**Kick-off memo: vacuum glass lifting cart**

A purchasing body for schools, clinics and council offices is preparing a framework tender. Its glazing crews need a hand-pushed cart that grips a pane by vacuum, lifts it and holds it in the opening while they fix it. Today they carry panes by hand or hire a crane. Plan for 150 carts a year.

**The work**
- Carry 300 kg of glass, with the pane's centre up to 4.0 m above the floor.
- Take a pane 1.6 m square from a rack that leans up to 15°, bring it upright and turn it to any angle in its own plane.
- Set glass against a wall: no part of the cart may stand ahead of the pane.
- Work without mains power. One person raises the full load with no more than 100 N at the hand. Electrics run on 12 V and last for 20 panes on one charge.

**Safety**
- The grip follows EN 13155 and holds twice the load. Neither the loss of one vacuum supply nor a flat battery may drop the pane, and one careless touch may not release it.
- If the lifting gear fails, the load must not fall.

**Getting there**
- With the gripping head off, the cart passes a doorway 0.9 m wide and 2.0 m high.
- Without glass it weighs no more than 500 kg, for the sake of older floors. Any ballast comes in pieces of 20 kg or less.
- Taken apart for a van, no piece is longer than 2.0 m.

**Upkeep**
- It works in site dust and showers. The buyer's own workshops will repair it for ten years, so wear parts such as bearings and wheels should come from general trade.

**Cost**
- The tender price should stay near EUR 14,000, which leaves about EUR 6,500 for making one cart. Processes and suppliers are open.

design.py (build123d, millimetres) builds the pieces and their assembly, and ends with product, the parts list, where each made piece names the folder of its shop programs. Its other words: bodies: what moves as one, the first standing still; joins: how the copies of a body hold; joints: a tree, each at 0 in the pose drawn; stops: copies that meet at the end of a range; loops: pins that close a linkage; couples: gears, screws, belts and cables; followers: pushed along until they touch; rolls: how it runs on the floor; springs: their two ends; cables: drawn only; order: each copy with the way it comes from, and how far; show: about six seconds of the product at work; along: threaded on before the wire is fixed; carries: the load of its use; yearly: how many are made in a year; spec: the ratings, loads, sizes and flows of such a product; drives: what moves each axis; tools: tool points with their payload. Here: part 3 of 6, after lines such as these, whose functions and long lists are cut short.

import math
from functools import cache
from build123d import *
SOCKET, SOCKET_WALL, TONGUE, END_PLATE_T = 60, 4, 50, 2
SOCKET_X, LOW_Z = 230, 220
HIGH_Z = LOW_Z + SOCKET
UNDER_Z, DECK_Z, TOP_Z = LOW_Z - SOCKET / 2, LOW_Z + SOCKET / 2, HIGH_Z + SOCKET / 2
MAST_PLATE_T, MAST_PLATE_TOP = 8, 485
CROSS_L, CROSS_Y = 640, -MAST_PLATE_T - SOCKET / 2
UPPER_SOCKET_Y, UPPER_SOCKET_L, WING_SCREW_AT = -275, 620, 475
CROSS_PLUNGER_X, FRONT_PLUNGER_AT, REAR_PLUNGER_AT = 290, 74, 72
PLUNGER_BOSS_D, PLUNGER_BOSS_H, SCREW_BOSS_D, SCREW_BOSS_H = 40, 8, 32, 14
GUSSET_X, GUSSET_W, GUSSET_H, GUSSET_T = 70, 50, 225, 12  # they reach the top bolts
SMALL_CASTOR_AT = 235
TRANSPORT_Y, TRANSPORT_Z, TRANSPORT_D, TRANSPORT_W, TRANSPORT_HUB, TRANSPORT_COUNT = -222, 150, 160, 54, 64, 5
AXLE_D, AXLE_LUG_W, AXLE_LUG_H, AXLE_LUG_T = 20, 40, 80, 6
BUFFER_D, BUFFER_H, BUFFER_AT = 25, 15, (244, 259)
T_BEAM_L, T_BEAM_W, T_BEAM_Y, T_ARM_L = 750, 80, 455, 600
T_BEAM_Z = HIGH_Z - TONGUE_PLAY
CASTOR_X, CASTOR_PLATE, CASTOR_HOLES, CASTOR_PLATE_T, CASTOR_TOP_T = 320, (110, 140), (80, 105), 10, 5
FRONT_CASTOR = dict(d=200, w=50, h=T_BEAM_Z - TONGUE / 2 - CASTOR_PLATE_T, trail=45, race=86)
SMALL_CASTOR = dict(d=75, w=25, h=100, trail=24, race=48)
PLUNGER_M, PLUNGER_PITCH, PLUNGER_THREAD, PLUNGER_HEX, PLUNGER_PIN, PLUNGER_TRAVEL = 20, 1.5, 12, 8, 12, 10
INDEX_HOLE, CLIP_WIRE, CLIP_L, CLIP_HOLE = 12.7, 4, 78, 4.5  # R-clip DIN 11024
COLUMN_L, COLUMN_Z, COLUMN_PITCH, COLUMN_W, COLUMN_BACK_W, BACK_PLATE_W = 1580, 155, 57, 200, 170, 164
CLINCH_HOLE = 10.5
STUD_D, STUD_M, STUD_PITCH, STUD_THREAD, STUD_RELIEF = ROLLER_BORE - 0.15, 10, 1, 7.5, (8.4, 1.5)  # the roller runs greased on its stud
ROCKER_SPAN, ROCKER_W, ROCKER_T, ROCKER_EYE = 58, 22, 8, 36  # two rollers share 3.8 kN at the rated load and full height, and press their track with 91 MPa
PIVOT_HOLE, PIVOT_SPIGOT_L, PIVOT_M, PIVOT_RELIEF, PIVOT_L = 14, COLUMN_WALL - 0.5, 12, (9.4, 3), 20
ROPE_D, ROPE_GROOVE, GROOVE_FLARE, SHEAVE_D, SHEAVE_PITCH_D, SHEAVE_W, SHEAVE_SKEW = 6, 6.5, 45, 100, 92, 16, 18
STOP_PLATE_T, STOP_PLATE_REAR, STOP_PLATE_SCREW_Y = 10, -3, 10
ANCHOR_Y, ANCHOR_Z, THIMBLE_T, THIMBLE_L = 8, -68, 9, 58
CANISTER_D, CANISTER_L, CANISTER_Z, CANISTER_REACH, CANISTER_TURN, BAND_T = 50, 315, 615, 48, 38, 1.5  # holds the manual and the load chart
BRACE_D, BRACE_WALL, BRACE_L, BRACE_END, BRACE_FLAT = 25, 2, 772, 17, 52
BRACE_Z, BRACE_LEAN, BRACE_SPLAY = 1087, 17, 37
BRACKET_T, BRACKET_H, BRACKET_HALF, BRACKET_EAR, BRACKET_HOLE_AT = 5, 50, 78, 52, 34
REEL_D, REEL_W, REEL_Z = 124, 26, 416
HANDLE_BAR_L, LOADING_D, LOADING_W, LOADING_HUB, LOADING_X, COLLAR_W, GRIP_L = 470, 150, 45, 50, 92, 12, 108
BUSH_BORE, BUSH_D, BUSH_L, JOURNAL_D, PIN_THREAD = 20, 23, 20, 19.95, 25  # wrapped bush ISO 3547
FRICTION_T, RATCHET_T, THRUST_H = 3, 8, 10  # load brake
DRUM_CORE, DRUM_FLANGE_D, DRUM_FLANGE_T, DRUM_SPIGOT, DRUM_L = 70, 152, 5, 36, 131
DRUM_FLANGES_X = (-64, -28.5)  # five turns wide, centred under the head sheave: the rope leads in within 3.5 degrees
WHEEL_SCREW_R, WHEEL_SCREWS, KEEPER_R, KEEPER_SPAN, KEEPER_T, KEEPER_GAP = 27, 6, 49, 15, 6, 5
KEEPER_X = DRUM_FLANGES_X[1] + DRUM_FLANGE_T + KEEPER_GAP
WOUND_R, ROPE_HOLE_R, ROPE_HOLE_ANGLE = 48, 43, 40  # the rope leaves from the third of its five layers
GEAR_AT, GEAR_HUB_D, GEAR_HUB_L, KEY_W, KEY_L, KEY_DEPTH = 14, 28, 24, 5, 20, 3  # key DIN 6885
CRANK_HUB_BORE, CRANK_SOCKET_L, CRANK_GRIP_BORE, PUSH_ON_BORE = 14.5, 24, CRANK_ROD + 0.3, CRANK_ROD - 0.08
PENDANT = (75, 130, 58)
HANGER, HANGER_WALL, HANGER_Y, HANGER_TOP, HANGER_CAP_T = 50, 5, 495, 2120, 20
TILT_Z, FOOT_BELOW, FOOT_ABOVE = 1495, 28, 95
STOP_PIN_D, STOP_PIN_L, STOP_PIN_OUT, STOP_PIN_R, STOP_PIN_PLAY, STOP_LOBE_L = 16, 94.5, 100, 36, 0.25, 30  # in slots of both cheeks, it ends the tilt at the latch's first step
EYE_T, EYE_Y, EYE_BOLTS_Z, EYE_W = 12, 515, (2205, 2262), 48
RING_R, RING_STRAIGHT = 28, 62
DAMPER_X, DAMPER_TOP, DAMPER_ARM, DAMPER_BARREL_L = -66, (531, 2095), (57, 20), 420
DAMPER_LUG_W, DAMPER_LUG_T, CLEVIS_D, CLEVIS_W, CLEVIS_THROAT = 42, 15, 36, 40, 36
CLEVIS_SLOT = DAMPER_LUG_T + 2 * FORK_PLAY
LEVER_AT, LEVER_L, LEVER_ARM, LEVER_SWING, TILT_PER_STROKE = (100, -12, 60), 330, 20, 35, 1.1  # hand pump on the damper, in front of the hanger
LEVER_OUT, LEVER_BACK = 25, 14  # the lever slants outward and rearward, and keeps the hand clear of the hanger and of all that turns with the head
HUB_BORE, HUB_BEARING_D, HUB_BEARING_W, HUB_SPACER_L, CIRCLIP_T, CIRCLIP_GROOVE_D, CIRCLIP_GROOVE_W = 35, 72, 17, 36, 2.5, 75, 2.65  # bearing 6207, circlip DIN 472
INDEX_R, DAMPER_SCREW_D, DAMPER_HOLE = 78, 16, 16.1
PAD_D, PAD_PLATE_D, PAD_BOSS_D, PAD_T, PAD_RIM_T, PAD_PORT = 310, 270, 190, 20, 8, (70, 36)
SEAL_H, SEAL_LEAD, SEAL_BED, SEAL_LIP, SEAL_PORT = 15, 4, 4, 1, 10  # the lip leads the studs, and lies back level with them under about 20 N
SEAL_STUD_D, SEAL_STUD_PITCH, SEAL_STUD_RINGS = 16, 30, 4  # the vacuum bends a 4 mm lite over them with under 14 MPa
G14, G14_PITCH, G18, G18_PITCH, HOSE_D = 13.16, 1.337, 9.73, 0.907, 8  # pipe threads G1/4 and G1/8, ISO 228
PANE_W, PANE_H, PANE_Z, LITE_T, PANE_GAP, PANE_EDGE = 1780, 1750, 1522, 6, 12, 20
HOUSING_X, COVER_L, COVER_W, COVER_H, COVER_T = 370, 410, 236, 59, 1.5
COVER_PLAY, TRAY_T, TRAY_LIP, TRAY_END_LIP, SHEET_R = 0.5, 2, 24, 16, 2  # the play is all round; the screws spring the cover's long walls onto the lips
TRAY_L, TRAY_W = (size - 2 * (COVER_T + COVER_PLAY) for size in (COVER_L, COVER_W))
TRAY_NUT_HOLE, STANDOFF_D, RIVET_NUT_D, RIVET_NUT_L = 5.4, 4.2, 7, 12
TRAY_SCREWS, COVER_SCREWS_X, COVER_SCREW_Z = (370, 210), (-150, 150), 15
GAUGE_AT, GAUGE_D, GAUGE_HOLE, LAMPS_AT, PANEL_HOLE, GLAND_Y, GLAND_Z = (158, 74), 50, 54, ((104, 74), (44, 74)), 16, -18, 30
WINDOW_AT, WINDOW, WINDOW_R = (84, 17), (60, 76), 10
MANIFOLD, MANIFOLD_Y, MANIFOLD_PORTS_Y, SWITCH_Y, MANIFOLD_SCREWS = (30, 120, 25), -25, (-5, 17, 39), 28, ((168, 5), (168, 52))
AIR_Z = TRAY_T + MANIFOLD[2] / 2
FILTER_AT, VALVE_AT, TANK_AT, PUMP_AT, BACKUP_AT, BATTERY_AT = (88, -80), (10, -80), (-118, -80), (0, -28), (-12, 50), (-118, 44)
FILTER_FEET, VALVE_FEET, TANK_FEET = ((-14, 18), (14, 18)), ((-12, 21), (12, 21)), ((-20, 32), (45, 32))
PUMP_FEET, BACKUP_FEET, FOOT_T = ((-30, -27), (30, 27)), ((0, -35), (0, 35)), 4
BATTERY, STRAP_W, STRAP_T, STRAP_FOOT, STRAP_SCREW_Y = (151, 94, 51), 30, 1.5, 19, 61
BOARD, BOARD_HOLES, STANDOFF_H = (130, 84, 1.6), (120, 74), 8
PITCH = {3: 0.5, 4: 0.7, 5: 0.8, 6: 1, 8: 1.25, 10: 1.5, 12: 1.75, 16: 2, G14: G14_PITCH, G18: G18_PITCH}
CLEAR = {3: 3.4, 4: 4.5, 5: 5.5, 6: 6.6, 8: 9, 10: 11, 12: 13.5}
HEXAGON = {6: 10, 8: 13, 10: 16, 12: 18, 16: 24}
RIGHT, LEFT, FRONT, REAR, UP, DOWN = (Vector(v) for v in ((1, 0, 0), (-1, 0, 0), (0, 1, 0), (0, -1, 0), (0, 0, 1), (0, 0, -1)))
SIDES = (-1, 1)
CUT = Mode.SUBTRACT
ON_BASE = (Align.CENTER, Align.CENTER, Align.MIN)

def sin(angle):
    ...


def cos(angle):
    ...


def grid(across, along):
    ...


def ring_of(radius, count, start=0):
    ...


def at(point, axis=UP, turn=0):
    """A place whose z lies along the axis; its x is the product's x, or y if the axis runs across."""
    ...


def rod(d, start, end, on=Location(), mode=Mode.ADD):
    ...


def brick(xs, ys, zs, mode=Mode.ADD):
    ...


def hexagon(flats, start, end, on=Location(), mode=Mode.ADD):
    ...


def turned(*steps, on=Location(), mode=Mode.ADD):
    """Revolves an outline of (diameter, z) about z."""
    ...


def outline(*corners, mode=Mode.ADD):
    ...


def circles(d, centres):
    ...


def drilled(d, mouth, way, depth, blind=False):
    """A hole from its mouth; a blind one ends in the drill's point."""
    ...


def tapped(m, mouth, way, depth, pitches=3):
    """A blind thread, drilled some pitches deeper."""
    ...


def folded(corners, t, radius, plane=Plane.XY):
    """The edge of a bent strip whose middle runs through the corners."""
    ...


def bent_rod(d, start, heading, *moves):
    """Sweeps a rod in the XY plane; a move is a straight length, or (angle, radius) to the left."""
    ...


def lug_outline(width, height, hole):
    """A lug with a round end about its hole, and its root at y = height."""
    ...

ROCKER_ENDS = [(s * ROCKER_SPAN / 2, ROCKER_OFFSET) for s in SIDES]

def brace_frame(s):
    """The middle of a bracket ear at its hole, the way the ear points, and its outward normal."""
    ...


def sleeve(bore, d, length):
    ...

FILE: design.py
def make_pad_seal():
    """Bonded to the plate's face and rim, and drawn free. The thin lip seals; the studs back the glass all over the face, and carry it by friction."""
    studs = [(0, 0)] + [spot for k in range(1, SEAL_STUD_RINGS + 1) for spot in ring_of(k * SEAL_STUD_PITCH, 6 * k)]
    with BuildPart() as seal:
        turned((0, 0), (PAD_PLATE_D, 0), (PAD_PLATE_D + 0.2, 6), (PAD_PLATE_D + 8, 6), (PAD_PLATE_D + 9, -1.5), (PAD_D, SEAL_LIP - SEAL_H), (PAD_D, -SEAL_H),
               (PAD_D - 2 * SEAL_LIP, -SEAL_H), (PAD_PLATE_D + 4, -SEAL_BED), (0, -SEAL_BED))
        with Locations((0, 0, SEAL_LEAD - SEAL_H)), Locations(*studs):
            Cone(SEAL_STUD_D / 2, SEAL_STUD_D / 2 + 1, SEAL_H - SEAL_LEAD - SEAL_BED, align=ON_BASE)
        drilled(SEAL_PORT, (*PAD_PORT, 0), DOWN, SEAL_BED)
    return seal.part


def feet(centre, offsets):
    return [(centre[0] + x, centre[1] + y) for x, y in offsets]


UNIT_SCREWS = feet(FILTER_AT, FILTER_FEET) + feet(VALVE_AT, VALVE_FEET) + feet(TANK_AT, TANK_FEET) + feet(PUMP_AT, PUMP_FEET) + feet(BACKUP_AT, BACKUP_FEET) + list(MANIFOLD_SCREWS)
STRAP_SCREWS = [(0, s * STRAP_SCREW_Y) for s in SIDES]


def make_tray():
    """Its lips stand inside the cover's walls all round, and shed the rain."""
    middle = TRAY_T / 2
    with BuildPart() as tray:
        for plane, span, length, lip in ((Plane.YZ, TRAY_W, TRAY_L, TRAY_LIP), (Plane.XZ, TRAY_L, TRAY_W, TRAY_END_LIP)):
            side = span / 2 - middle
            extrude(folded([(-side, lip), (-side, middle), (side, middle), (side, lip)], TRAY_T, SHEET_R, plane), length / 2 - SHEET_R - TRAY_T - 0.5, both=True)
        with BuildSketch(), Locations(WINDOW_AT):  # hoses and leads pass to the pads and to the other housing
            RectangleRounded(*WINDOW, WINDOW_R)
        extrude(amount=TRAY_T, mode=CUT)
        for d, spots in ((CLEAR[5], grid(*TRAY_SCREWS)), (STANDOFF_D, feet(BATTERY_AT, grid(*BOARD_HOLES))),
                         (TRAY_NUT_HOLE, UNIT_SCREWS + feet(BATTERY_AT, STRAP_SCREWS))):
            with Locations(*spots):
                Hole(d / 2, TRAY_T)
        for x in COVER_SCREWS_X:
            drilled(TRAY_NUT_HOLE, (x, -COVER_W / 2, COVER_SCREW_Z), FRONT, COVER_W)
    return tray.part


def make_cover():
    """A folded pan; its outer face lies on z = 0 and its walls rise toward the tray. Its corners are welded shut and dressed; the beads are left out"""
    bend, middle, depth = SHEET_R + COVER_T, COVER_T / 2, COVER_H - 1
    with BuildPart() as cover:
        for plane, span, length in ((Plane.YZ, COVER_W, COVER_L), (Plane.XZ, COVER_L, COVER_W)):
            side = span / 2 - middle
            extrude(folded([(-side, depth), (-side, middle), (side, middle), (side, depth)], COVER_T, SHEET_R, plane), length / 2 - bend - 1, both=True)
            with BuildSketch(plane), Locations(*[(s * side, depth) for s in SIDES]):
                Rectangle(COVER_T, depth - bend - 1, align=(Align.CENTER, Align.MAX))
            extrude(amount=length / 2 - COVER_T - 0.2, both=True)
        drilled(GAUGE_HOLE, (GAUGE_AT[0], -GAUGE_AT[1], 0), UP, COVER_T)
        for x, y in LAMPS_AT:
            drilled(PANEL_HOLE + 0.2, (x, -y, 0), UP, COVER_T)
        drilled(PANEL_HOLE + 0.2, (-COVER_L / 2, -GLAND_Y, COVER_H - GLAND_Z), RIGHT, COVER_T)
        for x in COVER_SCREWS_X:
            drilled(CLEAR[4], (x, -COVER_W / 2, COVER_H - COVER_SCREW_Z), FRONT, COVER_W)
    return cover.part


def make_battery_strap():
    side, top, foot = BATTERY[1] / 2 + STRAP_T / 2 + 0.25, BATTERY[2] + STRAP_T / 2, STRAP_T / 2
    half, end = [(side, top), (side, foot), (side + STRAP_FOOT, foot)], BATTERY[0] / 2 + STRAP_T / 2 + 0.25
    with BuildPart() as strap:
        extrude(folded([(-y, z) for y, z in reversed(half)] + half, STRAP_T, STRAP_T, Plane.YZ), STRAP_W / 2, both=True)
        extrude(folded([(-end, top - STRAP_FOOT), (-end, top), (end, top), (end, top - STRAP_FOOT)], STRAP_T, STRAP_T, Plane.XZ), STRAP_W / 2, both=True)
        with Locations(*STRAP_SCREWS):
            Hole(CLEAR[4] / 2)
    return strap.part


GALLERY_D, GALLERY_L, PORT_DEPTH = 9, 104, 8


def make_manifold():
    """One gallery joins three pad ports, the vacuum switch and the gauge."""
    w, length, h = MANIFOLD
    with BuildPart() as block:
        brick((-w / 2, w / 2), (0, length), (-h / 2, h / 2))
        drilled(GALLERY_D, (0, 0, 0), FRONT, GALLERY_L, blind=True)
        tapped(G14, (0, 0, 0), FRONT, PORT_DEPTH)
        for y in MANIFOLD_PORTS_Y:
            tapped(G18, (-w / 2, y - MANIFOLD_Y, 0), RIGHT, PORT_DEPTH + 2)
        for y in (SWITCH_Y, GAUGE_AT[1]):
            tapped(G18, (0, y - MANIFOLD_Y, h / 2), DOWN, PORT_DEPTH)
        for x, y in MANIFOLD_SCREWS:
            drilled(CLEAR[4], (x - GAUGE_AT[0], y - MANIFOLD_Y, h / 2), DOWN, h)
    return block.part


def make_control_board():
    with BuildPart() as board:
        with BuildSketch():
            Rectangle(*BOARD[:2])
            circles(3.2, grid(*BOARD_HOLES))
        extrude(amount=BOARD[2])
    return board.part


# Standard parts


def shank(m, length):
    turned((0, 0), (m, 0), (m, 0.6 - length), (m - 1.2, -length), (0, -length))


def hex_bolt(m, length):
    with BuildPart() as bolt:
        shank(m, length)
        hexagon(HEXAGON[m], 0, {8: 5.3, 10: 6.4, 12: 7.5}[m])
    return bolt.part


def cap_screw(m, length):
    head, key = {4: (7, 3), 6: (10, 5), 8: (13, 6)}[m]
    with BuildPart() as screw:
        shank(m, length)
        turned((0, 0), (head, 0), (head, 0.9 * m), (0.9 * head, m), (0, m))
        hexagon(key, 0.45 * m, m, mode=CUT)
    return screw.part


def button_screw(m, length):
    head, h, key = {3: (5.7, 1.65, 2), 4: (7.6, 2.2, 2.5), 5: (9.5, 2.75, 3), 6: (10.5, 3.3, 4), 8: (14, 4.4, 5)}[m]
    with BuildPart() as screw:
        shank(m, length)
        turned((0, 0), (head, 0), (head, 0.15 * h), (0.9 * head, 0.4 * h), (0.45 * head, h), (0, h))
        hexagon(key, 0.4 * h, h, mode=CUT)
    return screw.part


def countersunk_screw(m, length):
    with BuildPart() as screw:
        shank(m, length)
        turned((0, 0), (2.24 * m, 0), (m, -0.62 * m), (0, -0.62 * m))
        hexagon(2 * m / 3, -0.4 * m, 0, mode=CUT)
    return screw.part


def set_screw(m, length):
    with BuildPart() as screw:
        shank(m, length)
        hexagon(m / 2, -0.4 * length, 0, mode=CUT)
    return screw.part


SHOULDER_SCREW = {8: (6, 11, 4.58, 2.6, 13, 5.5, 3.3), 12: (10, 16, 7.91, 3, 18, 8, 4.9), 16: (12, 18, 9.57, 4, 24, 10, 6.6)}  # ISO 7379


def shoulder_screw(d, length):
    """The end of the shoulder lies on z = 0."""
    m, thread, neck, neck_l, head, head_h, socket = SHOULDER_SCREW[d]
    top = length + head_h
    with BuildPart() as screw:
        rod(head, length, top)
        chamfer(screw.edges().group_by(Axis.Z)[-1], 0.04 * head)
        hexagon(d / 2, top - socket, top, mode=CUT)
        rod(0.94 * d, length - 2, length)
        rod(d, 0, length - 2)
        chamfer(screw.edges().group_by(Axis.Z)[0], 0.03 * d)
        rod(neck, -neck_l, 0)
        rod(m, -thread, -neck_l)
        chamfer(screw.edges().group_by(Axis.Z)[0], 0.6 * PITCH[m])
    return screw.part


def wing_screw(m, length, dog=0):
    with BuildPart() as screw:
        shank(m, length)
        turned((0, 0), (20, 0), (15, 9), (0, 9))
        with BuildSketch(Plane.XZ) as wings:
            outline((-7, 2), (7, 2), (m + 12, 11), (m + 8, 23), (0, 8), (-m - 8, 23), (-m - 12, 11))
            fillet([v for v in wings.vertices() if v.Y > 10], 4)
        extrude(amount=2, both=True)
        if dog:
            rod(0.7 * m, -length - dog, -length)
    return screw.part


def lock_nut(m):
    h, top = {6: (5.2, 7), 10: (8.4, 11.4), 12: (10.8, 14.4), 16: (14.8, 19.6)}[m]
    with BuildPart() as nut:
        hexagon(HEXAGON[m], 0, h)
        turned((0, h), (0.94 * HEXAGON[m], h), (0.8 * HEXAGON[m], top), (0, top))
        rod(m, 0, top, mode=CUT)
    return nut.part


def make_pivot_nut():
    with BuildPart() as nut:
        turned((0, 0), (26, 0), (26, 1.8), (17, 3.8), (0, 3.8))
        hexagon(HEXAGON[PIVOT_M], 0, 12)
        Hole(PIVOT_M / 2)
    return nut.part


def make_clinch_nut():
    with BuildPart() as nut:
        turned((8, -2), (CLINCH_HOLE, -2), (CLINCH_HOLE, 0), (13, 0), (13, 5.5), (8, 5.5))
    return nut.part


def dowel(d, length, lead=0.5):
    with BuildPart() as pin:
        rod(d, 0, length)
        chamfer(pin.edges().filter_by(GeomType.CIRCLE), lead)
    return pin.part


def make_key():
    with BuildPart() as key:
        with BuildSketch():
            SlotOverall(KEY_L, KEY_W)
        extrude(amount=KEY_W)
        chamfer(key.faces().filter_by(Plane.XY).edges(), 0.3)
    return key.part


def inner_ring(bore, shoulder, d, w):
    with BuildPart() as ring:
        add(sleeve(bore, shoulder, w))
        with Locations((0, 0, w / 2)):
            Torus((bore + d) / 4, 0.14 * (d - bore) + 0.03, mode=CUT)
    return ring.part


def outer_ring(bore, shoulder, d, w):
    """With its balls and seals."""
    with BuildPart() as ring:
        add(sleeve(shoulder + 0.1, d, w))
        chamfer(ring.edges().filter_by(GeomType.CIRCLE), 0.3)
        with Locations((0, 0, w / 2)), PolarLocations((bore + d) / 4, 9, 20):
            Sphere(0.14 * (d - bore))
    return ring.part


THRUST_D, THRUST_BALL, THRUST_BALLS = 35, 5.556, 13  # thrust ball bearing 51104
THRUST_R = (BUSH_BORE + THRUST_D) / 4


def thrust_washer(bore, d):
    with BuildPart() as washer:
        add(sleeve(bore, d, (THRUST_H - 0.55 * THRUST_BALL) / 2))
        fillet(washer.edges().filter_by(GeomType.CIRCLE).group_by(Axis.Z)[0], 0.3)
        with Locations((0, 0, THRUST_H / 2 + 0.02 * THRUST_BALL - 0.02)):
            Torus(THRUST_R, 0.52 * THRUST_BALL, mode=CUT)
    return washer.part


def make_thrust_balls():
    with BuildPart() as balls:
        Cylinder(THRUST_R + 0.58 * THRUST_BALL, 0.35 * THRUST_BALL)
        Hole(THRUST_R - 0.58 * THRUST_BALL)
        with PolarLocations(THRUST_R, THRUST_BALLS):
            Sphere(THRUST_BALL / 2)
    return balls.part


def make_circlip():
    with BuildPart() as clip:
        rod(CIRCLIP_GROOVE_D, 0, CIRCLIP_T)
        rod(CIRCLIP_GROOVE_D - 12, 0, CIRCLIP_T, mode=CUT)
        brick((-5, 5), (-CIRCLIP_GROOVE_D, 0), (0, CIRCLIP_T), CUT)
    return clip.part

def r_clip(pin):
    """The straight leg lies along x, in the cross hole of a pin that runs along z."""
    grip, loop, bend, y = (pin + CLIP_WIRE) / 2 + 0.05, 2.4 * CLIP_WIRE, 2 * CLIP_WIRE, 3.2 * CLIP_WIRE
    x = math.sqrt((grip + bend) ** 2 - y**2)
    back = -x - math.sqrt((bend + loop) ** 2 - (y - loop) ** 2)
    f, g, tip = loop / (loop + bend), grip / (grip + bend), CLIP_L + back - loop - CLIP_WIRE / 2
    with BuildPart() as clip:
        with BuildLine() as wire:
            edge = Line((tip, 0), (back, 0))
            for end in ((back - f * (x + back), loop + f * (y - loop)), (-g * x, g * y), (g * x, g * y), (x + 0.77 * bend, y - 0.64 * bend)):
                edge = TangentArc(edge @ 1, end, tangent=edge % 1)
        with BuildSketch(Plane((tip, 0, 0), z_dir=LEFT)) as section:
            Circle(CLIP_WIRE / 2)
        sweep(section.sketch, wire.line)
        chamfer(clip.faces().filter_by(Plane.YZ).sort_by(Axis.X)[-1].edges(), 0.2 * CLIP_WIRE)
    return clip.part


def make_standoff():
    return sleeve(3, STANDOFF_D, TRAY_T + STANDOFF_H)


def make_tray_nut():
    with BuildPart() as nut:
        turned((4, -0.9), (TRAY_NUT_HOLE, -0.9), (TRAY_NUT_HOLE, 0), (7.9, 0), (7.9, 2), (4, 2))
    return nut.part


def make_rivet_nut():
    """Drawn without the bulge that setting raises"""
    with BuildPart() as nut:
        turned((5.6, 0), (RIVET_NUT_D, 0), (RIVET_NUT_D, -RIVET_NUT_L), (5, -RIVET_NUT_L), (5, -5), (5.6, -5))
    return nut.part


# Bought units


def plunger_body():
    with BuildPart() as body:
        rod(PLUNGER_M, -PLUNGER_THREAD, 0)
        hexagon(24, 0, PLUNGER_HEX)
        Hole(PLUNGER_PIN / 2 + 0.03)
    return body.part


def plunger_pin(stem=0):
    tip, top = -PLUNGER_THREAD - PLUNGER_TRAVEL, PLUNGER_HEX + 0.1
    with BuildPart() as pin:
        turned((0, tip), (PLUNGER_PIN - 2, tip), (PLUNGER_PIN, tip + 1), (PLUNGER_PIN, top), (0, top))
        if stem:
            rod(16, top, top + stem)
            with Locations((0, 0, top + stem + 10)):
                Sphere(15)
        else:
            turned((0, top), (18, top), (18, top + 6), (32, top + 9), (32, top + 16), (28, top + 18), (0, top + 18))
    return pin.part


CROWN_TOP, CROWN_UNDER = -12, -18


def king_pin(race):
    turned((0, 0), (race - 14, 0), (race - 8, CROWN_TOP + 0.1), (14, CROWN_TOP + 0.1), (14, CROWN_UNDER - 0.1), (22, CROWN_UNDER - 0.1), (18, CROWN_UNDER - 3), (0, CROWN_UNDER - 3))


def make_castor_top():
    with BuildPart() as top:
        with BuildSketch():
            RectangleRounded(*CASTOR_PLATE, 10)
            circles(CLEAR[10], grid(*CASTOR_HOLES))
        extrude(amount=-CASTOR_TOP_T)
        king_pin(FRONT_CASTOR["race"])
        brick((-11, 11), (-112, -60), (-11, -1))  # direction lock with its pull ring
        with Locations(Location((0, -114, -25), (90, 0, 0))):
            Torus(18, 1.8)
        rod(8, 108, 118, at((0, 0, -7), REAR))
    return top.part


def castor_stem(race, **_):
    with BuildPart() as stem:
        king_pin(race)
        rod(12, 0, SCREW_BOSS_H - 1)
    return stem.part


def castor_fork(d, w, h, trail, race):
    axle, inside, t = d / 2 - h, w / 2 + 3, round(d / 50)
    with BuildPart() as fork:
        turned((14.2, CROWN_TOP), (race - 4, CROWN_TOP), (race, CROWN_UNDER), (14.2, CROWN_UNDER))
        for x in (inside, -inside - t):
            with BuildSketch(Plane.YZ.offset(x)):
                outline((-0.42 * race, CROWN_TOP - 1), (0.45 * race, CROWN_TOP - 1), (trail + 0.07 * d, axle), (trail - 0.06 * d, axle - 0.04 * d))
                with Locations((trail, axle)):
                    Circle(0.08 * d)
            extrude(amount=t)
        for s in SIDES:  # a rib pressed into each leg
            top, foot = Vector(s * (inside + t), 0.22 * race, CROWN_UNDER - 2), Vector(s * (inside + t), trail - 0.02 * d, axle + 0.1 * d)
            length = (foot - top).length
            turned((0, 0), (1.8 * t, 2 * t), (1.8 * t, length - 2 * t), (0, length), on=at(top, foot - top))
        on_axle = at((0, trail, axle), RIGHT)
        rod(0.08 * d, -inside, inside, on_axle)
        hexagon(0.1 * d, inside + t, inside + t + 6, on_axle)
        hexagon(0.1 * d, -inside - t - 6, -inside - t, on_axle)
    return fork.part


def make_front_castor_fork():
    """With the rocker of the side brake on the end of its axle."""
    size = FRONT_CASTOR
    rocker = Plane(at((-size["w"] / 2 - 12, size["trail"], size["d"] / 2 - size["h"]), LEFT, 145))
    with BuildPart() as fork:
        add(castor_fork(**size))
        with BuildSketch(rocker):
            outline((-68, 6), (-20, -16), (20, -16), (68, 6), (68, 18), (-68, 18))
        extrude(amount=4)
        with BuildSketch(rocker), Locations((-54, 16), (54, 16)):
            Rectangle(28, 4)
        extrude(amount=22)
    return fork.part


def wheel_centre(rim, w, hub, bore, guarded=False):
    """Dished, with a step inside the rim; thread guards cover the dish of a guarded wheel."""
    dish = [(0.5 * rim, 0.48 * w), (0.56 * rim, 0.38 * w), (0.68 * rim, 0.38 * w), (0.7 * rim, 0.14 * w)] if guarded else [(bore + 22, 0.14 * w), (rim - 28, 0.14 * w), (rim - 25, 0.26 * w)]
    half = [(bore, hub / 2), (bore + 16, hub / 2), *dish, (rim - 16, dish[-1][1]), (rim - 10, w / 2), (rim, w / 2)]
    with BuildPart() as centre:
        turned(*half, *[(d, -z) for d, z in reversed(half)])
    return centre.part


def tyre(d, w):
    with BuildPart() as tread:
        rod(d, -w / 2, w / 2)
        fillet(tread.edges().filter_by(GeomType.CIRCLE), 0.05 * d)
        Hole(0.4 * d)
    return tread.part


def castor_centre(d, w, guarded=False, **_):
    return wheel_centre(0.8 * d, w, w + 5.6, 0.08 * d + 0.2, guarded)


def make_handle_grip():
    bore = AXLE_D - 0.6  # stretched onto the bar
    with BuildPart() as grip:
        turned((bore, 0), (30, 0), (30, 5), (27, 8), (27, GRIP_L), (22, GRIP_L + 3), (0, GRIP_L + 3), (0, GRIP_L - 4), (bore, GRIP_L - 4))
    return grip.part


def make_clamp_collar():
    with BuildPart() as collar:
        add(sleeve(AXLE_D, 38, COLLAR_W))
        brick((0, 20), (-0.8, 0.8), (0, COLLAR_W), CUT)
        rod(5, -14, 10, at((14.5, 0, COLLAR_W / 2), FRONT))
    return collar.part


def make_crank_cap():
    with BuildPart() as cap:
        rod(31, 0, 26)
        fillet(cap.edges().sort_by(Axis.Z)[-1], 7)
        rod(PUSH_ON_BORE, 0, 20, mode=CUT)
    return cap.part


def make_thimble():
    with BuildPart() as thimble:
        with BuildSketch():
            Circle(13)
            outline((-11, -7), (11, -7), (6, -30), (6, -THIMBLE_L), (-6, -THIMBLE_L), (-6, -30))
            Circle(6.25, mode=CUT)
        extrude(amount=THIMBLE_T)
    return thimble.part


def make_rope_windings():
    """Thirteen turns, of which over three stay on the drum with the carriage right down, and the tail under its keeper. The turns are rings"""
    r, pitch, inner = ROPE_D / 2, ROPE_D - 0.1, (DRUM_CORE + ROPE_D) / 2
    first = DRUM_FLANGES_X[0] + DRUM_FLANGE_T + r + 0.4
    hole = Vector(*ring_of(ROPE_HOLE_R - 1, 1, ROPE_HOLE_ANGLE)[0], KEEPER_X - KEEPER_GAP / 2)
    with BuildPart() as rope:
        with BuildSketch(Plane.XZ):
            for radius, start, turns in ((inner, 0, 5), ((inner + WOUND_R) / 2, 0.5, 4), (WOUND_R, 1, 4)):
                with Locations(*[(radius, first + (start + k) * pitch) for k in range(turns)]):
                    Circle(r)
            with Locations((inner, first + 0.3 * pitch)):
                Rectangle(ROPE_D - 1, 3.4 * pitch, align=Align.MIN)
            with Locations((inner, first + 0.8 * pitch)):
                Rectangle(WOUND_R - inner, 2.9 * pitch, align=Align.MIN)
        revolve(axis=Axis.Z)
        rod(ROPE_D - 0.2, DRUM_FLANGES_X[1] - ROPE_D, KEEPER_X + 0.5, Pos(hole.X, hole.Y))
        rod(KEEPER_GAP, -r - 1, 48, at(hole, Vector(KEEPER_R, 0, hole.Z) - hole))
    return rope.part


def make_canister():
    with BuildPart() as tube:
        rod(CANISTER_D, 0, CANISTER_L)
        rod(CANISTER_D - 3, 2, CANISTER_L, mode=CUT)
    return tube.part


def make_canister_cap():
    with BuildPart() as cap:
        add(dome(CANISTER_D + 4, 10))
        rod(CANISTER_D - 3, -10, 0)
        rod(CANISTER_D - 7, -10, 7, mode=CUT)
    return cap.part


def make_canister_clip():
    """Drawn about the hole in its foot."""
    with BuildPart() as clip:
        brick((-8, CANISTER_REACH), (-8, 8), (0, BAND_T))
        rod(CANISTER_D + 2 * BAND_T, -12, BAND_T, Pos(CANISTER_REACH, 0))
        rod(CANISTER_D, -12, BAND_T, Pos(CANISTER_REACH, 0), CUT)
        Hole(CLEAR[6] / 2)
    return clip.part


def make_lead_reel():
    with BuildPart() as reel:
        turned((CLEAR[8], 0), (REEL_D, 0), (REEL_D, 3), (REEL_D - 16, 5), (REEL_D - 16, REEL_W - 5), (REEL_D, REEL_W - 3), (REEL_D, REEL_W), (CLEAR[8], REEL_W))
        for spot in ring_of(36, 4, 45):
            drilled(8, (*spot, REEL_W), DOWN, 2)
    return reel.part


def make_pendant():
    w, h, depth = PENDANT
    with BuildPart() as box:
        with BuildSketch():
            RectangleRounded(w, h, 8)
        extrude(amount=depth - 24)
        rod(20, h / 2 - 1, h / 2 + 24, at((0, 0, 20), REAR))
    return box.part


def make_pendant_lid():
    with BuildPart() as lid:
        with BuildSketch():
            RectangleRounded(*PENDANT[:2], 8)
        extrude(amount=24)
        chamfer(lid.edges().group_by(Axis.Z)[-1], 3)
        rod(44, 24, 32, Pos(0, 14))
        rod(34, 24, 32, Pos(0, 14), CUT)
        rod(28, 24, 30, Pos(0, -36))  # suction and release selector
        brick((-4, 4), (-50, -22), (30, 42))
    return lid.part


def dome(d, h, stem=0):
    with BuildPart() as part:
        rod(d, 0, h)
        fillet(part.edges().sort_by(Axis.Z)[-1], h / 2)
        if stem:
            rod(PANEL_HOLE, -stem, 0)
    return part.part


def make_panel_nut():
    with BuildPart() as nut:
        hexagon(19, 0, 2.5)
        Hole(PANEL_HOLE / 2)
    return nut.part


def make_window_grommet():
    w, h = WINDOW
    with BuildPart() as grommet:
        for start, height, grow, mode in ((-1.5, 1.5, 0.5, Mode.ADD), (0, TRAY_T, 0, Mode.ADD), (TRAY_T, 1.5, 2.5, Mode.ADD), (-1.5, TRAY_T + 3, -2, CUT)):
            with BuildSketch(Plane.XY.offset(start)):
                RectangleRounded(w + 2 * grow, h + 2 * grow, WINDOW_R + grow)
            extrude(amount=height, mode=mode)
    return grommet.part


def make_gauge_grommet():
    bore = GAUGE_D - 0.6  # stretched over the gauge
    with BuildPart() as grommet:
        turned((bore, -0.5), (bore + 2, -1.5), (GAUGE_HOLE + 1, -1.5), (GAUGE_HOLE + 1, 0), (GAUGE_HOLE, 0), (GAUGE_HOLE, COVER_T), (GAUGE_HOLE + 4, COVER_T), (GAUGE_HOLE + 2, COVER_T + 1.5), (bore, COVER_T + 1.5))
    return grommet.part


def make_cable_gland():
    with BuildPart() as gland:
        rod(PANEL_HOLE, -8, 0)
        hexagon(20, 0, 5)
        turned((0, 5), (19, 5), (19, 16), (12, 22), (0, 22))
        Hole(3.2)
    return gland.part


def make_lifting_ring():
    with BuildPart() as ring:
        bent_rod(EYE_T, (RING_R, 0), 90, RING_STRAIGHT, (180, RING_R))
        bent_rod(EYE_T, (-RING_R, RING_STRAIGHT), 270, RING_STRAIGHT, (180, RING_R))
    return ring.part


DAMPER_HEAD = Vector(DAMPER_X, *DAMPER_TOP)
DAMPER_FOOT = Vector(DAMPER_X, HANGER_Y + DAMPER_ARM[0], TILT_Z + DAMPER_ARM[1])
DAMPER_L = (DAMPER_FOOT - DAMPER_HEAD).length
LEVER = Pos(LEVER_AT) * Rot(-LEVER_BACK, 0, 0)


def make_damper_barrel():
    """Its upper end is a clevis."""
    throat = DAMPER_LUG_W / 2 + 3
    with BuildPart() as barrel:
        turned((0, -CLEVIS_D / 2), (46, -CLEVIS_D / 2), (50, 2 - CLEVIS_D / 2), (50, 180), (40, 183), (40, DAMPER_BARREL_L - 2), (36, DAMPER_BARREL_L), (20.1, DAMPER_BARREL_L), (20.1, 190), (0, 190))
        Box(CLEVIS_SLOT, 2 * CLEVIS_D, 2 * throat, mode=CUT)
        for s in SIDES:
            brick((s * CLEVIS_W / 2, s * CLEVIS_W), (-CLEVIS_D, CLEVIS_D), (-CLEVIS_D, CLEVIS_D / 2), CUT)
        rod(DAMPER_HOLE, -CLEVIS_W, CLEVIS_W, at((0, 0, 0), RIGHT), CUT)
        for z in (200, 368):  # ports, joined by a bypass with a throttle valve
            rod(20, 14, 58, at((0, 0, z), LEFT))
            hexagon(14, 58, 63, at((0, 0, z), LEFT))
        rod(8, 200, 368, Pos(-46, 0))
        hexagon(22, 222, 300, Pos(-46, 0))
        rod(14, 46, 80, at((0, 0, 256), LEFT))
        rod(26, 80, 98, at((0, 0, 256), LEFT))
        plunger = LEVER * at((0, 0, LEVER_ARM), LEFT)
        rod(24, 16, LEVER_AT[0], plunger)  # the pump draws from the tank in the wide end; its 7 mm plunger is drawn fixed
        rod(7, 6, LEVER_AT[0], plunger)
        with Locations(*[LEVER * Pos(9, s * 7.6, -9) for s in SIDES]):
            Box(41, 4.8, LEVER_ARM + 9, align=(Align.MAX, Align.CENTER, Align.MIN))
        rod(8, -10, 10, LEVER * at((0, 0, 0), FRONT))
    return barrel.part


def make_pump_lever():
    shaft = Rot(0, LEVER_OUT, 0)
    with BuildPart() as lever:
        rod(20, LEVER_L - GRIP_L, LEVER_L, shaft)
        fillet(lever.faces().sort_by(Axis.Z)[-1].edges(), 5)
        rod(18, -5, 5, at((0, 0, 0), FRONT))
        with BuildSketch(Plane.XZ):
            outline((-6, 0), (6, 0), (LEVER_ARM, 2 * LEVER_ARM), (-6, LEVER_ARM + 6))  # the heel bears on the plunger
            with Locations(Rot(0, 0, -LEVER_OUT)):
                outline((-6, 0), (8, 0), (14, LEVER_ARM), (6, LEVER_L - GRIP_L), (-6, LEVER_L - GRIP_L))
        extrude(amount=5, both=True)
        rod(8.1, -5, 5, at((0, 0, 0), FRONT), CUT)
    return lever.part


def make_damper_rod():
    eye, crown = at((0, 0, DAMPER_L), RIGHT), CLEVIS_THROAT + 16
    with BuildPart() as piston:
        with BuildSketch(Plane(eye)):
            add(lug_outline(CLEVIS_D, crown, DAMPER_HOLE), rotation=180)
        extrude(amount=CLEVIS_W / 2, both=True)
        chamfer(piston.edges().group_by(Axis.Z)[0], 5)
        with Locations(eye):
            Box(2 * CLEVIS_D, 2 * CLEVIS_THROAT, CLEVIS_SLOT, mode=CUT)
        rod(20, 200, DAMPER_L - crown)
    return piston.part


def make_stop_pin():
    d = STOP_PIN_D - 0.06
    with BuildPart() as pin:
        turned((0, -STOP_PIN_L), (d - 4, -STOP_PIN_L), (d, 2 - STOP_PIN_L), (d, 0), (22, 0), (22, 3), (12, 3), (12, 28.5), (0, 28.5))
        with BuildSketch(Plane.XY.offset(3)):
            SlotOverall(50, 23)
        extrude(amount=20)
    return pin.part


def make_pad_elbow():
    with BuildPart() as elbow:
        rod(G14, -7, 0)
        hexagon(16, 0, 5.5)
        rod(14, 5.5, 22)
        rod(15, -8, 23.5, at((0, 0, 14), RIGHT))
        rod(5.6, -7, 14, mode=CUT)
        rod(HOSE_D, -3, 23.5, at((0, 0, 14), RIGHT), CUT)
    return elbow.part


FITTING_L = 18


def push_in_fitting(thread):
    with BuildPart() as fitting:
        rod(thread, -6, 0)
        hexagon(15, 0, FITTING_L - 5)
        rod(13, FITTING_L - 5, FITTING_L)
        rod(5.6, -6, 2, mode=CUT)
        rod(HOSE_D, 2, FITTING_L, mode=CUT)
    return fitting.part


def make_gauge():
    with BuildPart() as gauge:
        rod(G18, -6, 0)
        brick((-7, 7), (-7, 7), (0, 8))
        turned((0, 8), (GAUGE_D, 8), (GAUGE_D, 36), (GAUGE_D - 3, 38), (GAUGE_D - 7, 38), (GAUGE_D - 7, 34), (0, 34))
    return gauge.part


def make_gauge_dial():
    with BuildPart() as dial:
        rod(GAUGE_D - 7, 34, 35)
        with Locations((0, 0, 35)), PolarLocations(17, 11, -45, 297):
            Box(5, 0.8, 0.6, mode=CUT)
        brick((-0.8, 0.8), (-5, 14), (35, 36))
    return dial.part


def make_vacuum_switch():
    with BuildPart() as switch:
        rod(G18, -6, 0)
        hexagon(19, 0, 10)
        rod(18, 10, 24)
    return switch.part


def unit_feet(spots):
    for x, y in spots:
        brick((x - 6, x + 6), (0, y + math.copysign(6, y)), (0, FOOT_T))
        drilled(CLEAR[4], (x, y, 0), UP, FOOT_T)


def through_ports(reach):
    port = at((0, 0, AIR_Z - TRAY_T), RIGHT)
    rod(14, -reach, reach, port)
    rod(HOSE_D, -reach, reach, port, CUT)


FILTER_PORT, VALVE_PORT, TANK_PORT, TANK_OUTLET, PUMP_PORT, CHECK_VALVE_L = 38, 28, 83, (-45, 27, 24), 50, 34


def make_filter():
    with BuildPart() as unit:
        unit_feet(FILTER_FEET)
        rod(23, -30, 30, at((0, 0, AIR_Z - TRAY_T), RIGHT))
        through_ports(FILTER_PORT)
    return unit.part


def make_release_valve():
    with BuildPart() as unit:
        unit_feet(VALVE_FEET)
        brick((-20, 20), (-14, 14), (0, 24))
        brick((-14, 14), (-11, 11), (24, 50))
        through_ports(VALVE_PORT)
    return unit.part


def make_reservoir():
    x, y, z = TANK_OUTLET
    along, inlet, outlet = at((0, 0, z + 1), RIGHT), at((0, 0, AIR_Z - TRAY_T), RIGHT), at((x, 0, z), FRONT)
    with BuildPart() as tank:
        unit_feet(TANK_FEET)
        rod(48, -75, 75, along)
        rod(14, 70, TANK_PORT, inlet)
        rod(14, 15, y, outlet)
        rod(44, -73, 73, along, CUT)
        rod(HOSE_D, 70, TANK_PORT, inlet, CUT)
        rod(HOSE_D, 15, y, outlet, CUT)
    return tank.part


def make_vacuum_pump():
    along = at((0, 0, TANK_OUTLET[2]), RIGHT)
    with BuildPart() as pump:
        unit_feet(PUMP_FEET)
        brick((-PUMP_PORT, -8), (-21, 21), (0, 48))
        brick((-8, 40), (-10, 10), (0, 10))
        rod(38, -8, PUMP_PORT, along)
        rod(G18, -PUMP_PORT, 10 - PUMP_PORT, along, CUT)
    return pump.part


def make_check_valve():
    with BuildPart() as valve:
        rod(G18, -6, 0)
        rod(15, 0, CHECK_VALVE_L)
        rod(5, -6, 20, mode=CUT)
        rod(HOSE_D, 20, CHECK_VALVE_L, mode=CUT)
    return valve.part


def small_box(height):
    with BuildPart() as box:
        unit_feet(BACKUP_FEET)
        brick((-15, 15), (-28, 28), (0, height))
    return box.part


def make_battery():
    with BuildPart() as battery:
        Box(*BATTERY, align=ON_BASE)
        chamfer(battery.edges().group_by(Axis.Z)[-1], 1.5)
        for y in (20, 36):  # blade terminals
            brick((BATTERY[0] / 2, BATTERY[0] / 2 + 7), (y - 3, y + 3), (40, 41))
    return battery.part


def make_glass_lite():
    with BuildPart() as lite:
        Box(PANE_W - 8, PANE_H - 8, LITE_T, align=ON_BASE)
    return lite.part


def make_pane_edge():
    """Metal spacer and rubber edge seal of the insulating unit, as one"""
    with BuildPart() as edge:
        Box(PANE_W, PANE_H, 2 * LITE_T + PANE_GAP + 1)
        Box(PANE_W - 2 * PANE_EDGE, PANE_H - 2 * PANE_EDGE, 4 * PANE_GAP, mode=CUT)
        with Locations(*[(0, 0, s * (PANE_GAP + LITE_T) / 2) for s in SIDES]):
            Box(PANE_W - 4, PANE_H - 4, LITE_T, mode=CUT)
    return edge.part


# Parts list

STEEL, S355, C45, ALLOY, GEAR_STEEL = "mild steel S235", "structural steel S355", "steel C45", "alloy steel 42CrMo4", "case-hardening steel 16MnCr5"
ALUMINIUM, STAINLESS, ACETAL = "aluminium 6061-T6", "stainless steel 304", "acetal (POM)"
GREY, RED, ORANGE, BLACK, ZINC, ANODISED = "#3c4348 paint", "#b3161b paint", "#e8321a paint", "black paint", "zinc steel", "anodised aluminium"
pieces = {}


def made(material, finish, *names, **more):
    pieces.update({name: {"folder": name.lower().replace(" ", "_"), "material": material, "finish": finish, **more} for name in names})


def bought(name, sold_as, material, finish, grams, *threads, **more):
    pieces[name] = {"bought": sold_as, "material": material, "finish": finish, "grams": grams, **({"threads": list(threads)} if threads else {}), **more}


def thread(male, d, start, end, pitch=None, centre=(0, 0)):
    return {"male": male, "d": d, "pitch": pitch or PITCH[d], "from": [*centre, start], "to": [*centre, end]}


made(STEEL, GREY, "Cross tube", "Front socket", "Rear socket", "Upper socket", "Plunger boss", "Screw boss", "Mast plate", "Mast seat", "Gusset", "Axle lug", "Brace lug",
     "T beam", "Beam end plate", "T arm", "Castor plate", "Rear leg", "Leg end plate", "Leg tongue", "Box beam", "Box floor", "Box side", "Box rail", "Box bar", "Mast cap", "Cap cheek", "Cap ear", "Cap tab", "Carry bar",
     "Handle plate", "Handle box", "Handle ear", "Handle arm", "Handle bar", "Winch plate", "Left winch side", "Right winch side", "Front bearer", "Rear bearer", "Drum barrel", "Drum flange")
made(STEEL, ORANGE, "Weight", "Weight handle")
made(STEEL, BLACK, "Rack bar", "Rack sleeve", "Rack arm", "Spool arm", "Bow handle")
made(STEEL, ZINC, "Transport axle", "Brake cheek", "Brace bracket", "Brace", "Hold down post", "Hold down peg", "Bearer shim", "Rope keeper", "Crank hub",
     "Inner spacer", "Outer spacer", "End washer", "Pad sleeve", "Tray", "Battery strap")
made(S355, ZINC, "Stop plate", "Hold down bar", "Crank arm")
made(S355, ZINC, "Rocker", threads=[thread(False, STUD_M, 0, ROCKER_T, STUD_PITCH, end) for end in ROCKER_ENDS])
made(ALLOY, ZINC, "Roller stud", threads=[thread(True, STUD_M, -STUD_RELIEF[1], -STUD_THREAD, STUD_PITCH)])
made(S355, "#a9adb0 paint", "Adapter side", "Adapter tube", "Adapter shelf")
made(S355, RED, "Hanger tube", "Hanger foot", "Tilt stop", "Hanger cap", "Damper lug", "Eye lug", "Eye link", "Hub housing", "Yoke flange", "Plain cheek", "Latch cheek", "Yoke lug", "Damper bar",
     "Hub plate", "Beam rail", "Arm rail", "Rail cap", "Pad carrier", "End handle")
made(STAINLESS, "stainless steel", "Leg post", "Latch quadrant", "Cover")
made(ALUMINIUM, ANODISED, "Fixed column", "Middle column", "Front column", "Carriage", "Sheave", "Foot block", "Top block", "Carriage block", "Stop block", "Spool", "Manifold")
made(ALUMINIUM, "#2c3135 paint", "Gear case", "Gear lid", "Stub guard")
made(ALUMINIUM, BLACK, "Pad plate")
made(ACETAL, "white plastic", "Wear button", "Guide roller")
made(ACETAL, "dark grey plastic", "Crank grip")
made(ALLOY, ZINC, "Rocker pivot", "Drum axle", "Tilt pin", "Adapter pin", "Spindle")
made(ALLOY, "bright steel", "Worm", "Input shaft", "Idler stud")
made(GEAR_STEEL, "bright steel", "Pinion shaft", "Middle gear", "Fast gear", "Idler gear")
made(ALLOY, "blackened steel", "Brake ramp", "Brake roller", "Ratchet wheel", "Pawl")
made("phosphor bronze", "bronze", "Friction disc")
made(STAINLESS, "stainless steel", "Brake spring", "Pawl spring", "Pad spring")
made("rubber EPDM", "black rubber", "Stop pad", "Pad seal")
made("FR4", "green plastic", "Control board")

bought("Clinch nut", "self-clinching nut M8", "steel", ZINC, 4, thread(False, 8, -2, 5.5))
bought("Pivot nut", "flange nut M12, smooth, class 8, zinc plated, DIN 6923", "steel", ZINC, 22, thread(False, PIVOT_M, 0, 12))
bought("Large washer M6", "large washer ISO 7093 M6", "steel", ZINC, 3)
bought("Large washer M8", "large washer ISO 7093 M8", "steel", ZINC, 6)
bought("Pawl screw", "shoulder screw 8 x 20, M6, ISO 7379, 12.9", "steel", ZINC, 15, thread(True, 6, -2.6, -11))
bought("Spool screw", "shoulder screw 12 x 90, M10, ISO 7379, 12.9", "steel", ZINC, 102, thread(True, 10, -3, -16))
bought("Damper screw", "shoulder screw 16 x 40, M12, ISO 7379, 12.9", "steel", ZINC, 108, thread(True, 12, -4, -18))
bought("Leg wing screw", "wing screw M12 x 45 with dog point", "steel", ZINC, 75, thread(True, 12, 0, -45))
bought("Crank wing screw", "wing screw M6 x 65", "steel", ZINC, 32, thread(True, 6, 0, -65))
bought("Steady screw", "wing screw M8 x 25", "steel", ZINC, 30, thread(True, 8, 0, -25))
bought("Post clip", "R-clip 4 mm, for 16 to 20 mm pin, DIN11024, zinc-plated", "spring steel", ZINC, 18, flexible=True)
bought("Adapter clip", "R-clip DIN 11024, 4 mm, on a 16 mm pin", "spring steel", ZINC, 18, flexible=True)
bought("Sheave pin", "hardened and ground shaft 20 h6 x 32, chamfered", "bearing steel 100Cr6", "ground steel", 78)
bought("Needle bearing", "drawn cup needle bearing HK2016, 20 x 26 x 16", "bearing steel 100Cr6", "bright steel", 19)
bought("Bush", "wrapped composite bush 20 x 23 x 20", "steel with bronze and PTFE lining", "tin-plated steel", 15)
bought("Worm wheel", "throated worm wheel, module 4, 36 teeth, right hand, bored and drilled to order", "phosphor bronze", "bronze", 3150)
# The three parts of the thrust bearing stack to its 10 mm
bought("Thrust seat washer", "thrust ball bearing 51104, 20 x 35 x 10", "bearing steel 100Cr6", "ground steel", 15)
bought("Thrust shaft washer", "thrust ball bearing 51104, 20 x 35 x 10", "bearing steel 100Cr6", "ground steel", 15)
bought("Thrust balls", "thrust ball bearing 51104, 20 x 35 x 10", "bearing steel 100Cr6", "bright steel", 10)
bought("Hub inner ring", "ball bearing 6207-2RS, 35 x 72 x 17", "bearing steel 100Cr6", "ground steel", 110)
bought("Hub outer ring", "ball bearing 6207-2RS, 35 x 72 x 17", "bearing steel 100Cr6", "ground steel", 180)
bought("Circlip", "bore circlip DIN 472 72 x 2.5, groove 75 x 2.65", "spring steel", "blackened steel", 20, flexible=True)
bought("Key", "parallel key DIN6885 A 5 x 5 x 20, steel C45", C45, "bright steel", 4)
bought("Shim ring", "ground spacer ring 15 x 20 x 2", "steel", "bright steel", 3)
bought("Fork shim", "shim ring DIN 988, 11 x 17 x 0.5", "steel", "bright steel", 0.5)
bought("Pawl spacer", "spacer sleeve 8.2 x 14 x 9", "steel", ZINC, 7)
bought("Shaft seal", "rotary shaft seal 15 x 24 x 7, type A", "rubber NBR", "black rubber", 4)
bought("Rivet nut", "flush rivet nut M5, grip 3", "steel", ZINC, 2, thread(False, 5, -5, -RIVET_NUT_L))
bought("Panel nut", "hex lock nut M16x1, 19 across flats, 2.5 high", "brass", "nickel", 2, thread(False, 16, 0, 2.5, 1))
pieces.update({"Shaft inner ring": {"bought": "BEARING 6002"}, "Shaft outer ring": {"bought": "BEARING 6002"}, "Lid dowel": {"bought": "ISO2338 5x16"},
               "Case dowel": {"bought": "ISO2338 6x20"}, "Shear dowel": {"bought": "ISO2338 12x20"}, "Washer M8": {"bought": "ISO7089 M8", "finish": ZINC},
               "Wave washer M12": {"bought": "DIN137 M12", "finish": ZINC}, "Tray nut": {"bought": "CLINCH M4"}, "Standoff": {"bought": "STANDOFF M3x10"}})
for name, knob, finish in (("Leg plunger", "steel knob", ZINC), ("Latch plunger", "ball knob", "black plastic")):
    bought(f"{name} body", f"index plunger M20x1.5, pin 12, travel 10, {knob}", "steel", ZINC, 42, thread(True, PLUNGER_M, 0, -PLUNGER_THREAD, PLUNGER_PITCH))
    bought(f"{name} pin", f"index plunger M20x1.5, pin 12, travel 10, {knob}", "hardened steel", finish, 80)
for name, sold_as, tread, grams in (("Front castor", "swivel castor with side brake and direction lock, 200 x 50 PU, plate 140 x 110, 450 kg", "#221f38 rubber", (900, 950, 750, 600)),
                                    ("Rear castor", "swivel castor 125 x 34 PU, stem M12, 200 kg", "#9c9994 rubber", (200, 400, 170, 170)),
                                    ("Small castor", "swivel castor 75 x 25, stem M12, 75 kg", "#77787a rubber", (90, 130, 50, 40))):
    bought(f"{name} top", sold_as, "steel", ZINC, grams[0], *([thread(True, 12, 0, SCREW_BOSS_H - 1)] if "stem" in sold_as else []))
    bought(f"{name} fork", sold_as, "steel", ZINC, grams[1])
    bought(f"{name} centre", sold_as, "PA6", "#d9d7d0 plastic", grams[2])
    bought(f"{name} tyre", sold_as, "polyurethane", tread, grams[3])
for name, sold_as, grams in (("Transport wheel", "solid wheel 160 x 54, bore 20, rubber, 150 kg", 450), ("Loading wheel", "solid wheel 150 x 45, bore 20, rubber, 130 kg", 330)):
    bought(f"{name} centre", sold_as, "PP", "#2b2b2d plastic", grams)
    bought(f"{name} tyre", sold_as, "rubber", "black rubber", grams)
bought("Clamp collar", "slit clamp collar 20 x 38 x 12", "steel", ZINC, 75)
bought("Handle grip", "rubber hand grip for 20 mm bar", "rubber", "black rubber", 40)
bought("Crank cap", "push-on axle cap 14", "PP", "#d8261c plastic", 14)
bought("Crank washer", "push-on fixing washer 14", "spring steel", ZINC, 2)
bought("Thimble", "rope thimble 6 with swaged ferrule", "steel", ZINC, 40)
bought("Rope windings", "wire rope 6 mm 7x19 galvanised, grade 1960, 25 kN", "steel wire rope", ZINC, 500)
bought("Lead reel", "spring retractor reel 124 with cord", "aluminium", "#7d4f55 paint", 420)
bought("Canister", "document tube 50 x 315 with plug", "PP", "#d9d4d6 plastic", 68)
bought("Canister cap", "document tube 50 x 315 with plug", "PP", "#c0161c plastic", 14)
bought("Canister clip", "band clip 50 with foot", "steel", BLACK, 30)
bought("Buffer", "self-adhesive rubber buffer 25 x 15", "rubber", "black rubber", 8)
bought("Pendant", "control pendant 12 V, push button and spring-return changeover selector, 150 N magnet back", "ABS", "#9a9a96 plastic", 260)
bought("Pendant lid", "control pendant 12 V, push button and spring-return changeover selector, 150 N magnet back", "ABS", "black plastic", 110)
bought("Pendant button", "control pendant 12 V, push button and spring-return changeover selector, 150 N magnet back", "ABS", "#f2b705 plastic", 10)
bought("Stop pin", "ball lock pin 16 x 80, T handle, stainless, 110 kN double shear", STAINLESS, "stainless steel", 196)
bought("Lifting ring", "master link 12 mm, grade 8, 2 t", "steel", RED, 270)
for name, finish, grams in (("Damper barrel", "#b4b7b9 paint", 3300), ("Damper rod", "chrome", 1100), ("Pump lever", "#b4b7b9 paint", 400)):
    bought(name, "self-contained hydraulic cylinder 32/20, stroke 150, pull 19.6 kN at 400 bar, with clevises, hand pump with 7 mm plunger, relief valve and lowering throttle", "steel", finish, grams)
bought("Pad elbow", "push-in elbow G1/4, 8 mm tube", "brass", "nickel", 22, thread(True, G14, 0, -7))
bought("Port fitting", "push-in pneumatic fitting G1/8, 8 mm tube, straight", "brass", "nickel", 14, thread(True, G18, 0, -6))
bought("Outlet fitting", "push-in pneumatic fitting G1/4, 8 mm tube, straight", "brass", "nickel", 17, thread(True, G14, 0, -6))
bought("Gauge", "back-entry pressure gauge 50, vacuum -1 to 0 bar, G1/8", "steel", "chrome", 88, thread(True, G18, 0, -6))
bought("Gauge dial", "back-entry pressure gauge 50, vacuum -1 to 0 bar, G1/8", "aluminium", "white paint", 3)
bought("Vacuum switch", "vacuum switch -0.7 bar, G1/8, 12 V", "brass", "brass", 45, thread(True, G18, 0, -6))
bought("Filter", "in-line vacuum filter, 8 mm push-in", "PC", "white plastic", 35)
bought("Release valve", "latching vacuum solenoid valve 3/2, two windings, 12 V 4 W, 8 mm push-in", "aluminium", "black plastic", 150)
bought("Reservoir", "vacuum reservoir 0.22 l, 8 mm push-in", "aluminium", "aluminium", 160)
bought("Vacuum pump", "diaphragm vacuum pump 12 V 18 W, 15 l/min, on rubber feet", "aluminium", "black plastic", 420,
       {"male": False, "d": G18, "pitch": G18_PITCH, "from": [-PUMP_PORT, 0, TANK_OUTLET[2]], "to": [10 - PUMP_PORT, 0, TANK_OUTLET[2]]})
bought("Check valve", "check valve G1/8, 8 mm push-in", "brass", "nickel", 30, thread(True, G18, 0, -6))
bought("Window grommet", "edge grommet strip for 2 mm sheet", "rubber EPDM", "black rubber", 4)
bought("Gauge grommet", "rubber grommet 50, for a 54 hole in 1.5 sheet", "rubber EPDM", "black rubber", 3)
bought("Battery", "sealed lead-acid battery 12 V 6 Ah, 151 x 51 x 94", "ABS", "black plastic", 1950)
bought("Alarm battery", "9 V battery 6LR61 in a closed holder", "ABS", "black plastic", 65)
bought("Junction block", "fused terminal block, 12 poles, 7.5 A blade fuse", "PA6", "grey plastic", 60)
for name, sold_as, finish in (("Green lamp", "signal lamp 16 mm, LED, 12 V, green", "#1f9d3a plastic"), ("Yellow lamp", "signal lamp 16 mm, LED, 12 V, yellow", "#e0a010 plastic"),
                              ("Main switch", "panel push button 16 mm, latching, 12 V 10 A", "black plastic"), ("Sounder", "panel buzzer 16 mm, 12 V", "black plastic"),
                              ("Charging socket", "DC panel socket 16 mm with cap, 12 V 5 A", "black plastic"), ("Cable gland", "cable gland M16x1, 4 to 8 mm", "grey plastic")):
    bought(name, sold_as, "PA6", finish, 12, thread(True, PANEL_HOLE, 0, -8, 1))
bought("Glass lite", "insulating glass unit 6-12-6, 1780 x 1750", "glass", "clear", 46500, prop=True)
bought("Pane edge", "insulating glass unit 6-12-6, 1780 x 1750", "butyl rubber", "black rubber", 1800, prop=True)


# Places of the copies, their joins, and the order in which they go together

places, bodies, axes, joins, joints, stops, springs, order = {}, {"chassis": []}, {}, [], [], [], [], []


def place(piece, body, *spots):
    """Adds copies of a piece to a body, and gives their names."""
    names = []
    for spot in spots:
        places.setdefault(piece, []).append(spot)
        names.append(f"{piece}-{len(places[piece])}")
        axes[names[-1]] = Plane(spot).z_dir
    bodies.setdefault(body, []).extend(names)
    return names


def screws(kind, m, length, body, *spots):
    """Grade 8.8 or better. All screws, studs and stems without a lock nut, save the wing screws, are set with thread locker"""
    standard = {"Hex bolt": "ISO4017", "Cap screw": "ISO4762", "Button screw": "ISO7380", "Countersunk screw": "ISO10642", "Set screw": "ISO4026"}[kind]
    pieces[f"{kind} M{m}x{length}"] = {"bought": f"{standard} M{m}x{length}", "finish": ZINC}
    return place(f"{kind} M{m}x{length}", body, *spots)


def nuts(m, body, *spots):
    pieces[f"Lock nut M{m}"] = {"bought": f"ISO7040 M{m}", "finish": ZINC}
    return place(f"Lock nut M{m}", body, *spots)


def join(kind, base, *others):
    joins.extend([other, base[0], kind] for names in others for other in names)


def join_pairs(kind, firsts, seconds):
    joins.extend([a, b, kind] for a, b in zip(firsts, seconds))


def put(names, way=None, travel=40):
    return [{"put": list(names), **({"from": list(way), "travel": travel} if way is not None else {})}]


def along(names, travel=40, sense=1):
    """Steps that bring each copy in along its own axis."""
    ways = {}
    for name in names:
        ways.setdefault(tuple(round(v, 6) + 0 for v in axes[name] * sense), []).append(name)
    return [step for way, some in ways.items() for step in put(some, way, travel)]


def group(name, *steps):
    order.append({"group": name, "steps": sum(steps, [])})
    return ["@" + name]


def then(*steps):
    order.extend(sum(steps, []))


def hinge(name, on, spot, **more):
    joints.append({"name": name, "type": "hinge", "on": on, "moves": name, "at": list(spot.position), "axis": list(Plane(spot).z_dir), **more})


def slide(name, on, spot, span, **more):
    joints.append({"name": name, "type": "slide", "on": on, "moves": name, "at": list(spot.position), "axis": list(Plane(spot).z_dir), "range": span, **more})


def point(frame, x, y, z):
    return (frame * Pos(x, y, z)).position


def outward(s):
    return 0 if s > 0 else 180


HAND = {-1: "left", 1: "right"}


def castor(name, s, spot, swivel, size):
    """Places a castor's four parts; the fork swivels and the wheel turns."""
    fork, wheel = f"{HAND[s]} {name.lower()}", f"{HAND[s]} {name.lower()} wheel"
    turned_to = spot * Rot(0, 0, swivel)
    axle = turned_to * at((0, size["trail"], size["d"] / 2 - size["h"]), RIGHT)
    hinge(fork, "chassis", spot)
    hinge(wheel, fork, axle)
    return place(f"{name} top", "chassis", spot) + place(f"{name} fork", fork, turned_to) + place(f"{name} centre", wheel, axle) + place(f"{name} tyre", wheel, axle)


def free_wheel(name, number, spot):
    body = f"{name.lower()} {number}"
    hinge(body, "chassis", spot)
    return place(f"{name} centre", body, spot) + place(f"{name} tyre", body, spot)


# Chassis: MAG-welded in a jig
cross_tube = place("Cross tube", "chassis", at((0, CROSS_Y, LOW_Z), RIGHT))
front_sockets = place("Front socket", "chassis", *[at((s * SOCKET_X, CROSS_Y + SOCKET / 2, LOW_Z), FRONT, outward(s)) for s in SIDES])
rear_sockets = place("Rear socket", "chassis", *[at((s * SOCKET_X, CROSS_Y - SOCKET / 2, LOW_Z), REAR, outward(s)) for s in SIDES])
upper_sockets = place("Upper socket", "chassis", *[at((s * SOCKET_X, UPPER_SOCKET_Y, HIGH_Z), FRONT) for s in SIDES])
mast_plate = place("Mast plate", "chassis", at((0, 0, COLUMN_Z), REAR))
mast_seat = place("Mast seat", "chassis", Pos(0, 0, COLUMN_Z - STOP_PLATE_T))
gussets = place("Gusset", "chassis", *[at((s * GUSSET_X - GUSSET_T / 2, -MAST_PLATE_T, DECK_Z), RIGHT) for s in SIDES])
axle_lugs = place("Axle lug", "chassis", *[at((s * (SOCKET_X - (SOCKET + AXLE_LUG_T) / 2) - AXLE_LUG_T / 2, TRANSPORT_Y, TRANSPORT_Z), RIGHT) for s in SIDES])
plunger_seats = [at((s * (SOCKET_X + SOCKET / 2), y, LOW_Z), RIGHT * s) for y in (CROSS_Y + SOCKET / 2 + FRONT_PLUNGER_AT, CROSS_Y - SOCKET / 2 - REAR_PLUNGER_AT) for s in SIDES]
plunger_seats += [at((s * CROSS_PLUNGER_X, CROSS_Y - SOCKET / 2, LOW_Z), REAR) for s in SIDES]
plunger_bosses = place("Plunger boss", "chassis", *plunger_seats)
wing_seats = [Pos(s * SOCKET_X, UPPER_SOCKET_Y + WING_SCREW_AT, TOP_Z) for s in SIDES]
small_seats = [at((s * SOCKET_X, CROSS_Y + SOCKET / 2 + SMALL_CASTOR_AT, UNDER_Z), DOWN) for s in SIDES]
screw_bosses = place("Screw boss", "chassis", *wing_seats, *small_seats)
brace_ends = {}

for s in SIDES:
    hole, ear, normal = brace_frame(s)
    brace_ends[s] = (hole + UP * BRACE_Z, hole + UP * (BRACE_Z - BRACE_L * cos(BRACE_LEAN)) + ear * BRACE_L * sin(BRACE_LEAN), normal)
brace_lugs = place("Brace lug", "chassis", *[at(foot - normal * BRACKET_T / 2, normal, outward(-s)) for s, (_, foot, normal) in brace_ends.items()])
join("weld", cross_tube, front_sockets, rear_sockets, mast_plate, gussets)
join("weld", mast_plate, mast_seat, gussets)
join_pairs("weld", upper_sockets * 2 + axle_lugs + brace_lugs, front_sockets + rear_sockets * 2 + upper_sockets)
join_pairs("weld", plunger_bosses + screw_bosses, front_sockets + rear_sockets + cross_tube * 2 + upper_sockets + front_sockets)
then(put(cross_tube), along(front_sockets + rear_sockets), put(mast_plate, FRONT), put(mast_seat, FRONT), put(gussets, UP), put(axle_lugs, DOWN, 60), put(upper_sockets, UP),
     along(plunger_bosses + screw_bosses), put(brace_lugs, UP))

for s, seat in zip(SIDES, small_seats):
    then(put(castor("Small castor", s, Pos(point(seat, 0, 0, SCREW_BOSS_H)), 0, SMALL_CASTOR), DOWN))
buffers = place("Buffer", "chassis", *[at((s * BUFFER_AT[0], BUFFER_AT[1], UNDER_Z), DOWN) for s in SIDES])
join_pairs("glue", buffers, front_sockets)
then(along(buffers, 5))

# T member
t_beam = place("T beam", "chassis", at((0, T_BEAM_Y, T_BEAM_Z), RIGHT))
t_arms = place("T arm", "chassis", *[at((s * SOCKET_X, T_BEAM_Y - T_BEAM_W / 2, T_BEAM_Z), REAR) for s in SIDES])
castor_seats = [Pos(s * CASTOR_X, T_BEAM_Y, FRONT_CASTOR["h"]) for s in SIDES]
castor_plates = place("Castor plate", "chassis", *castor_seats)
beam_ends = place("Beam end plate", "chassis", *[at((s * T_BEAM_L / 2, T_BEAM_Y, T_BEAM_Z), RIGHT * s) for s in SIDES])
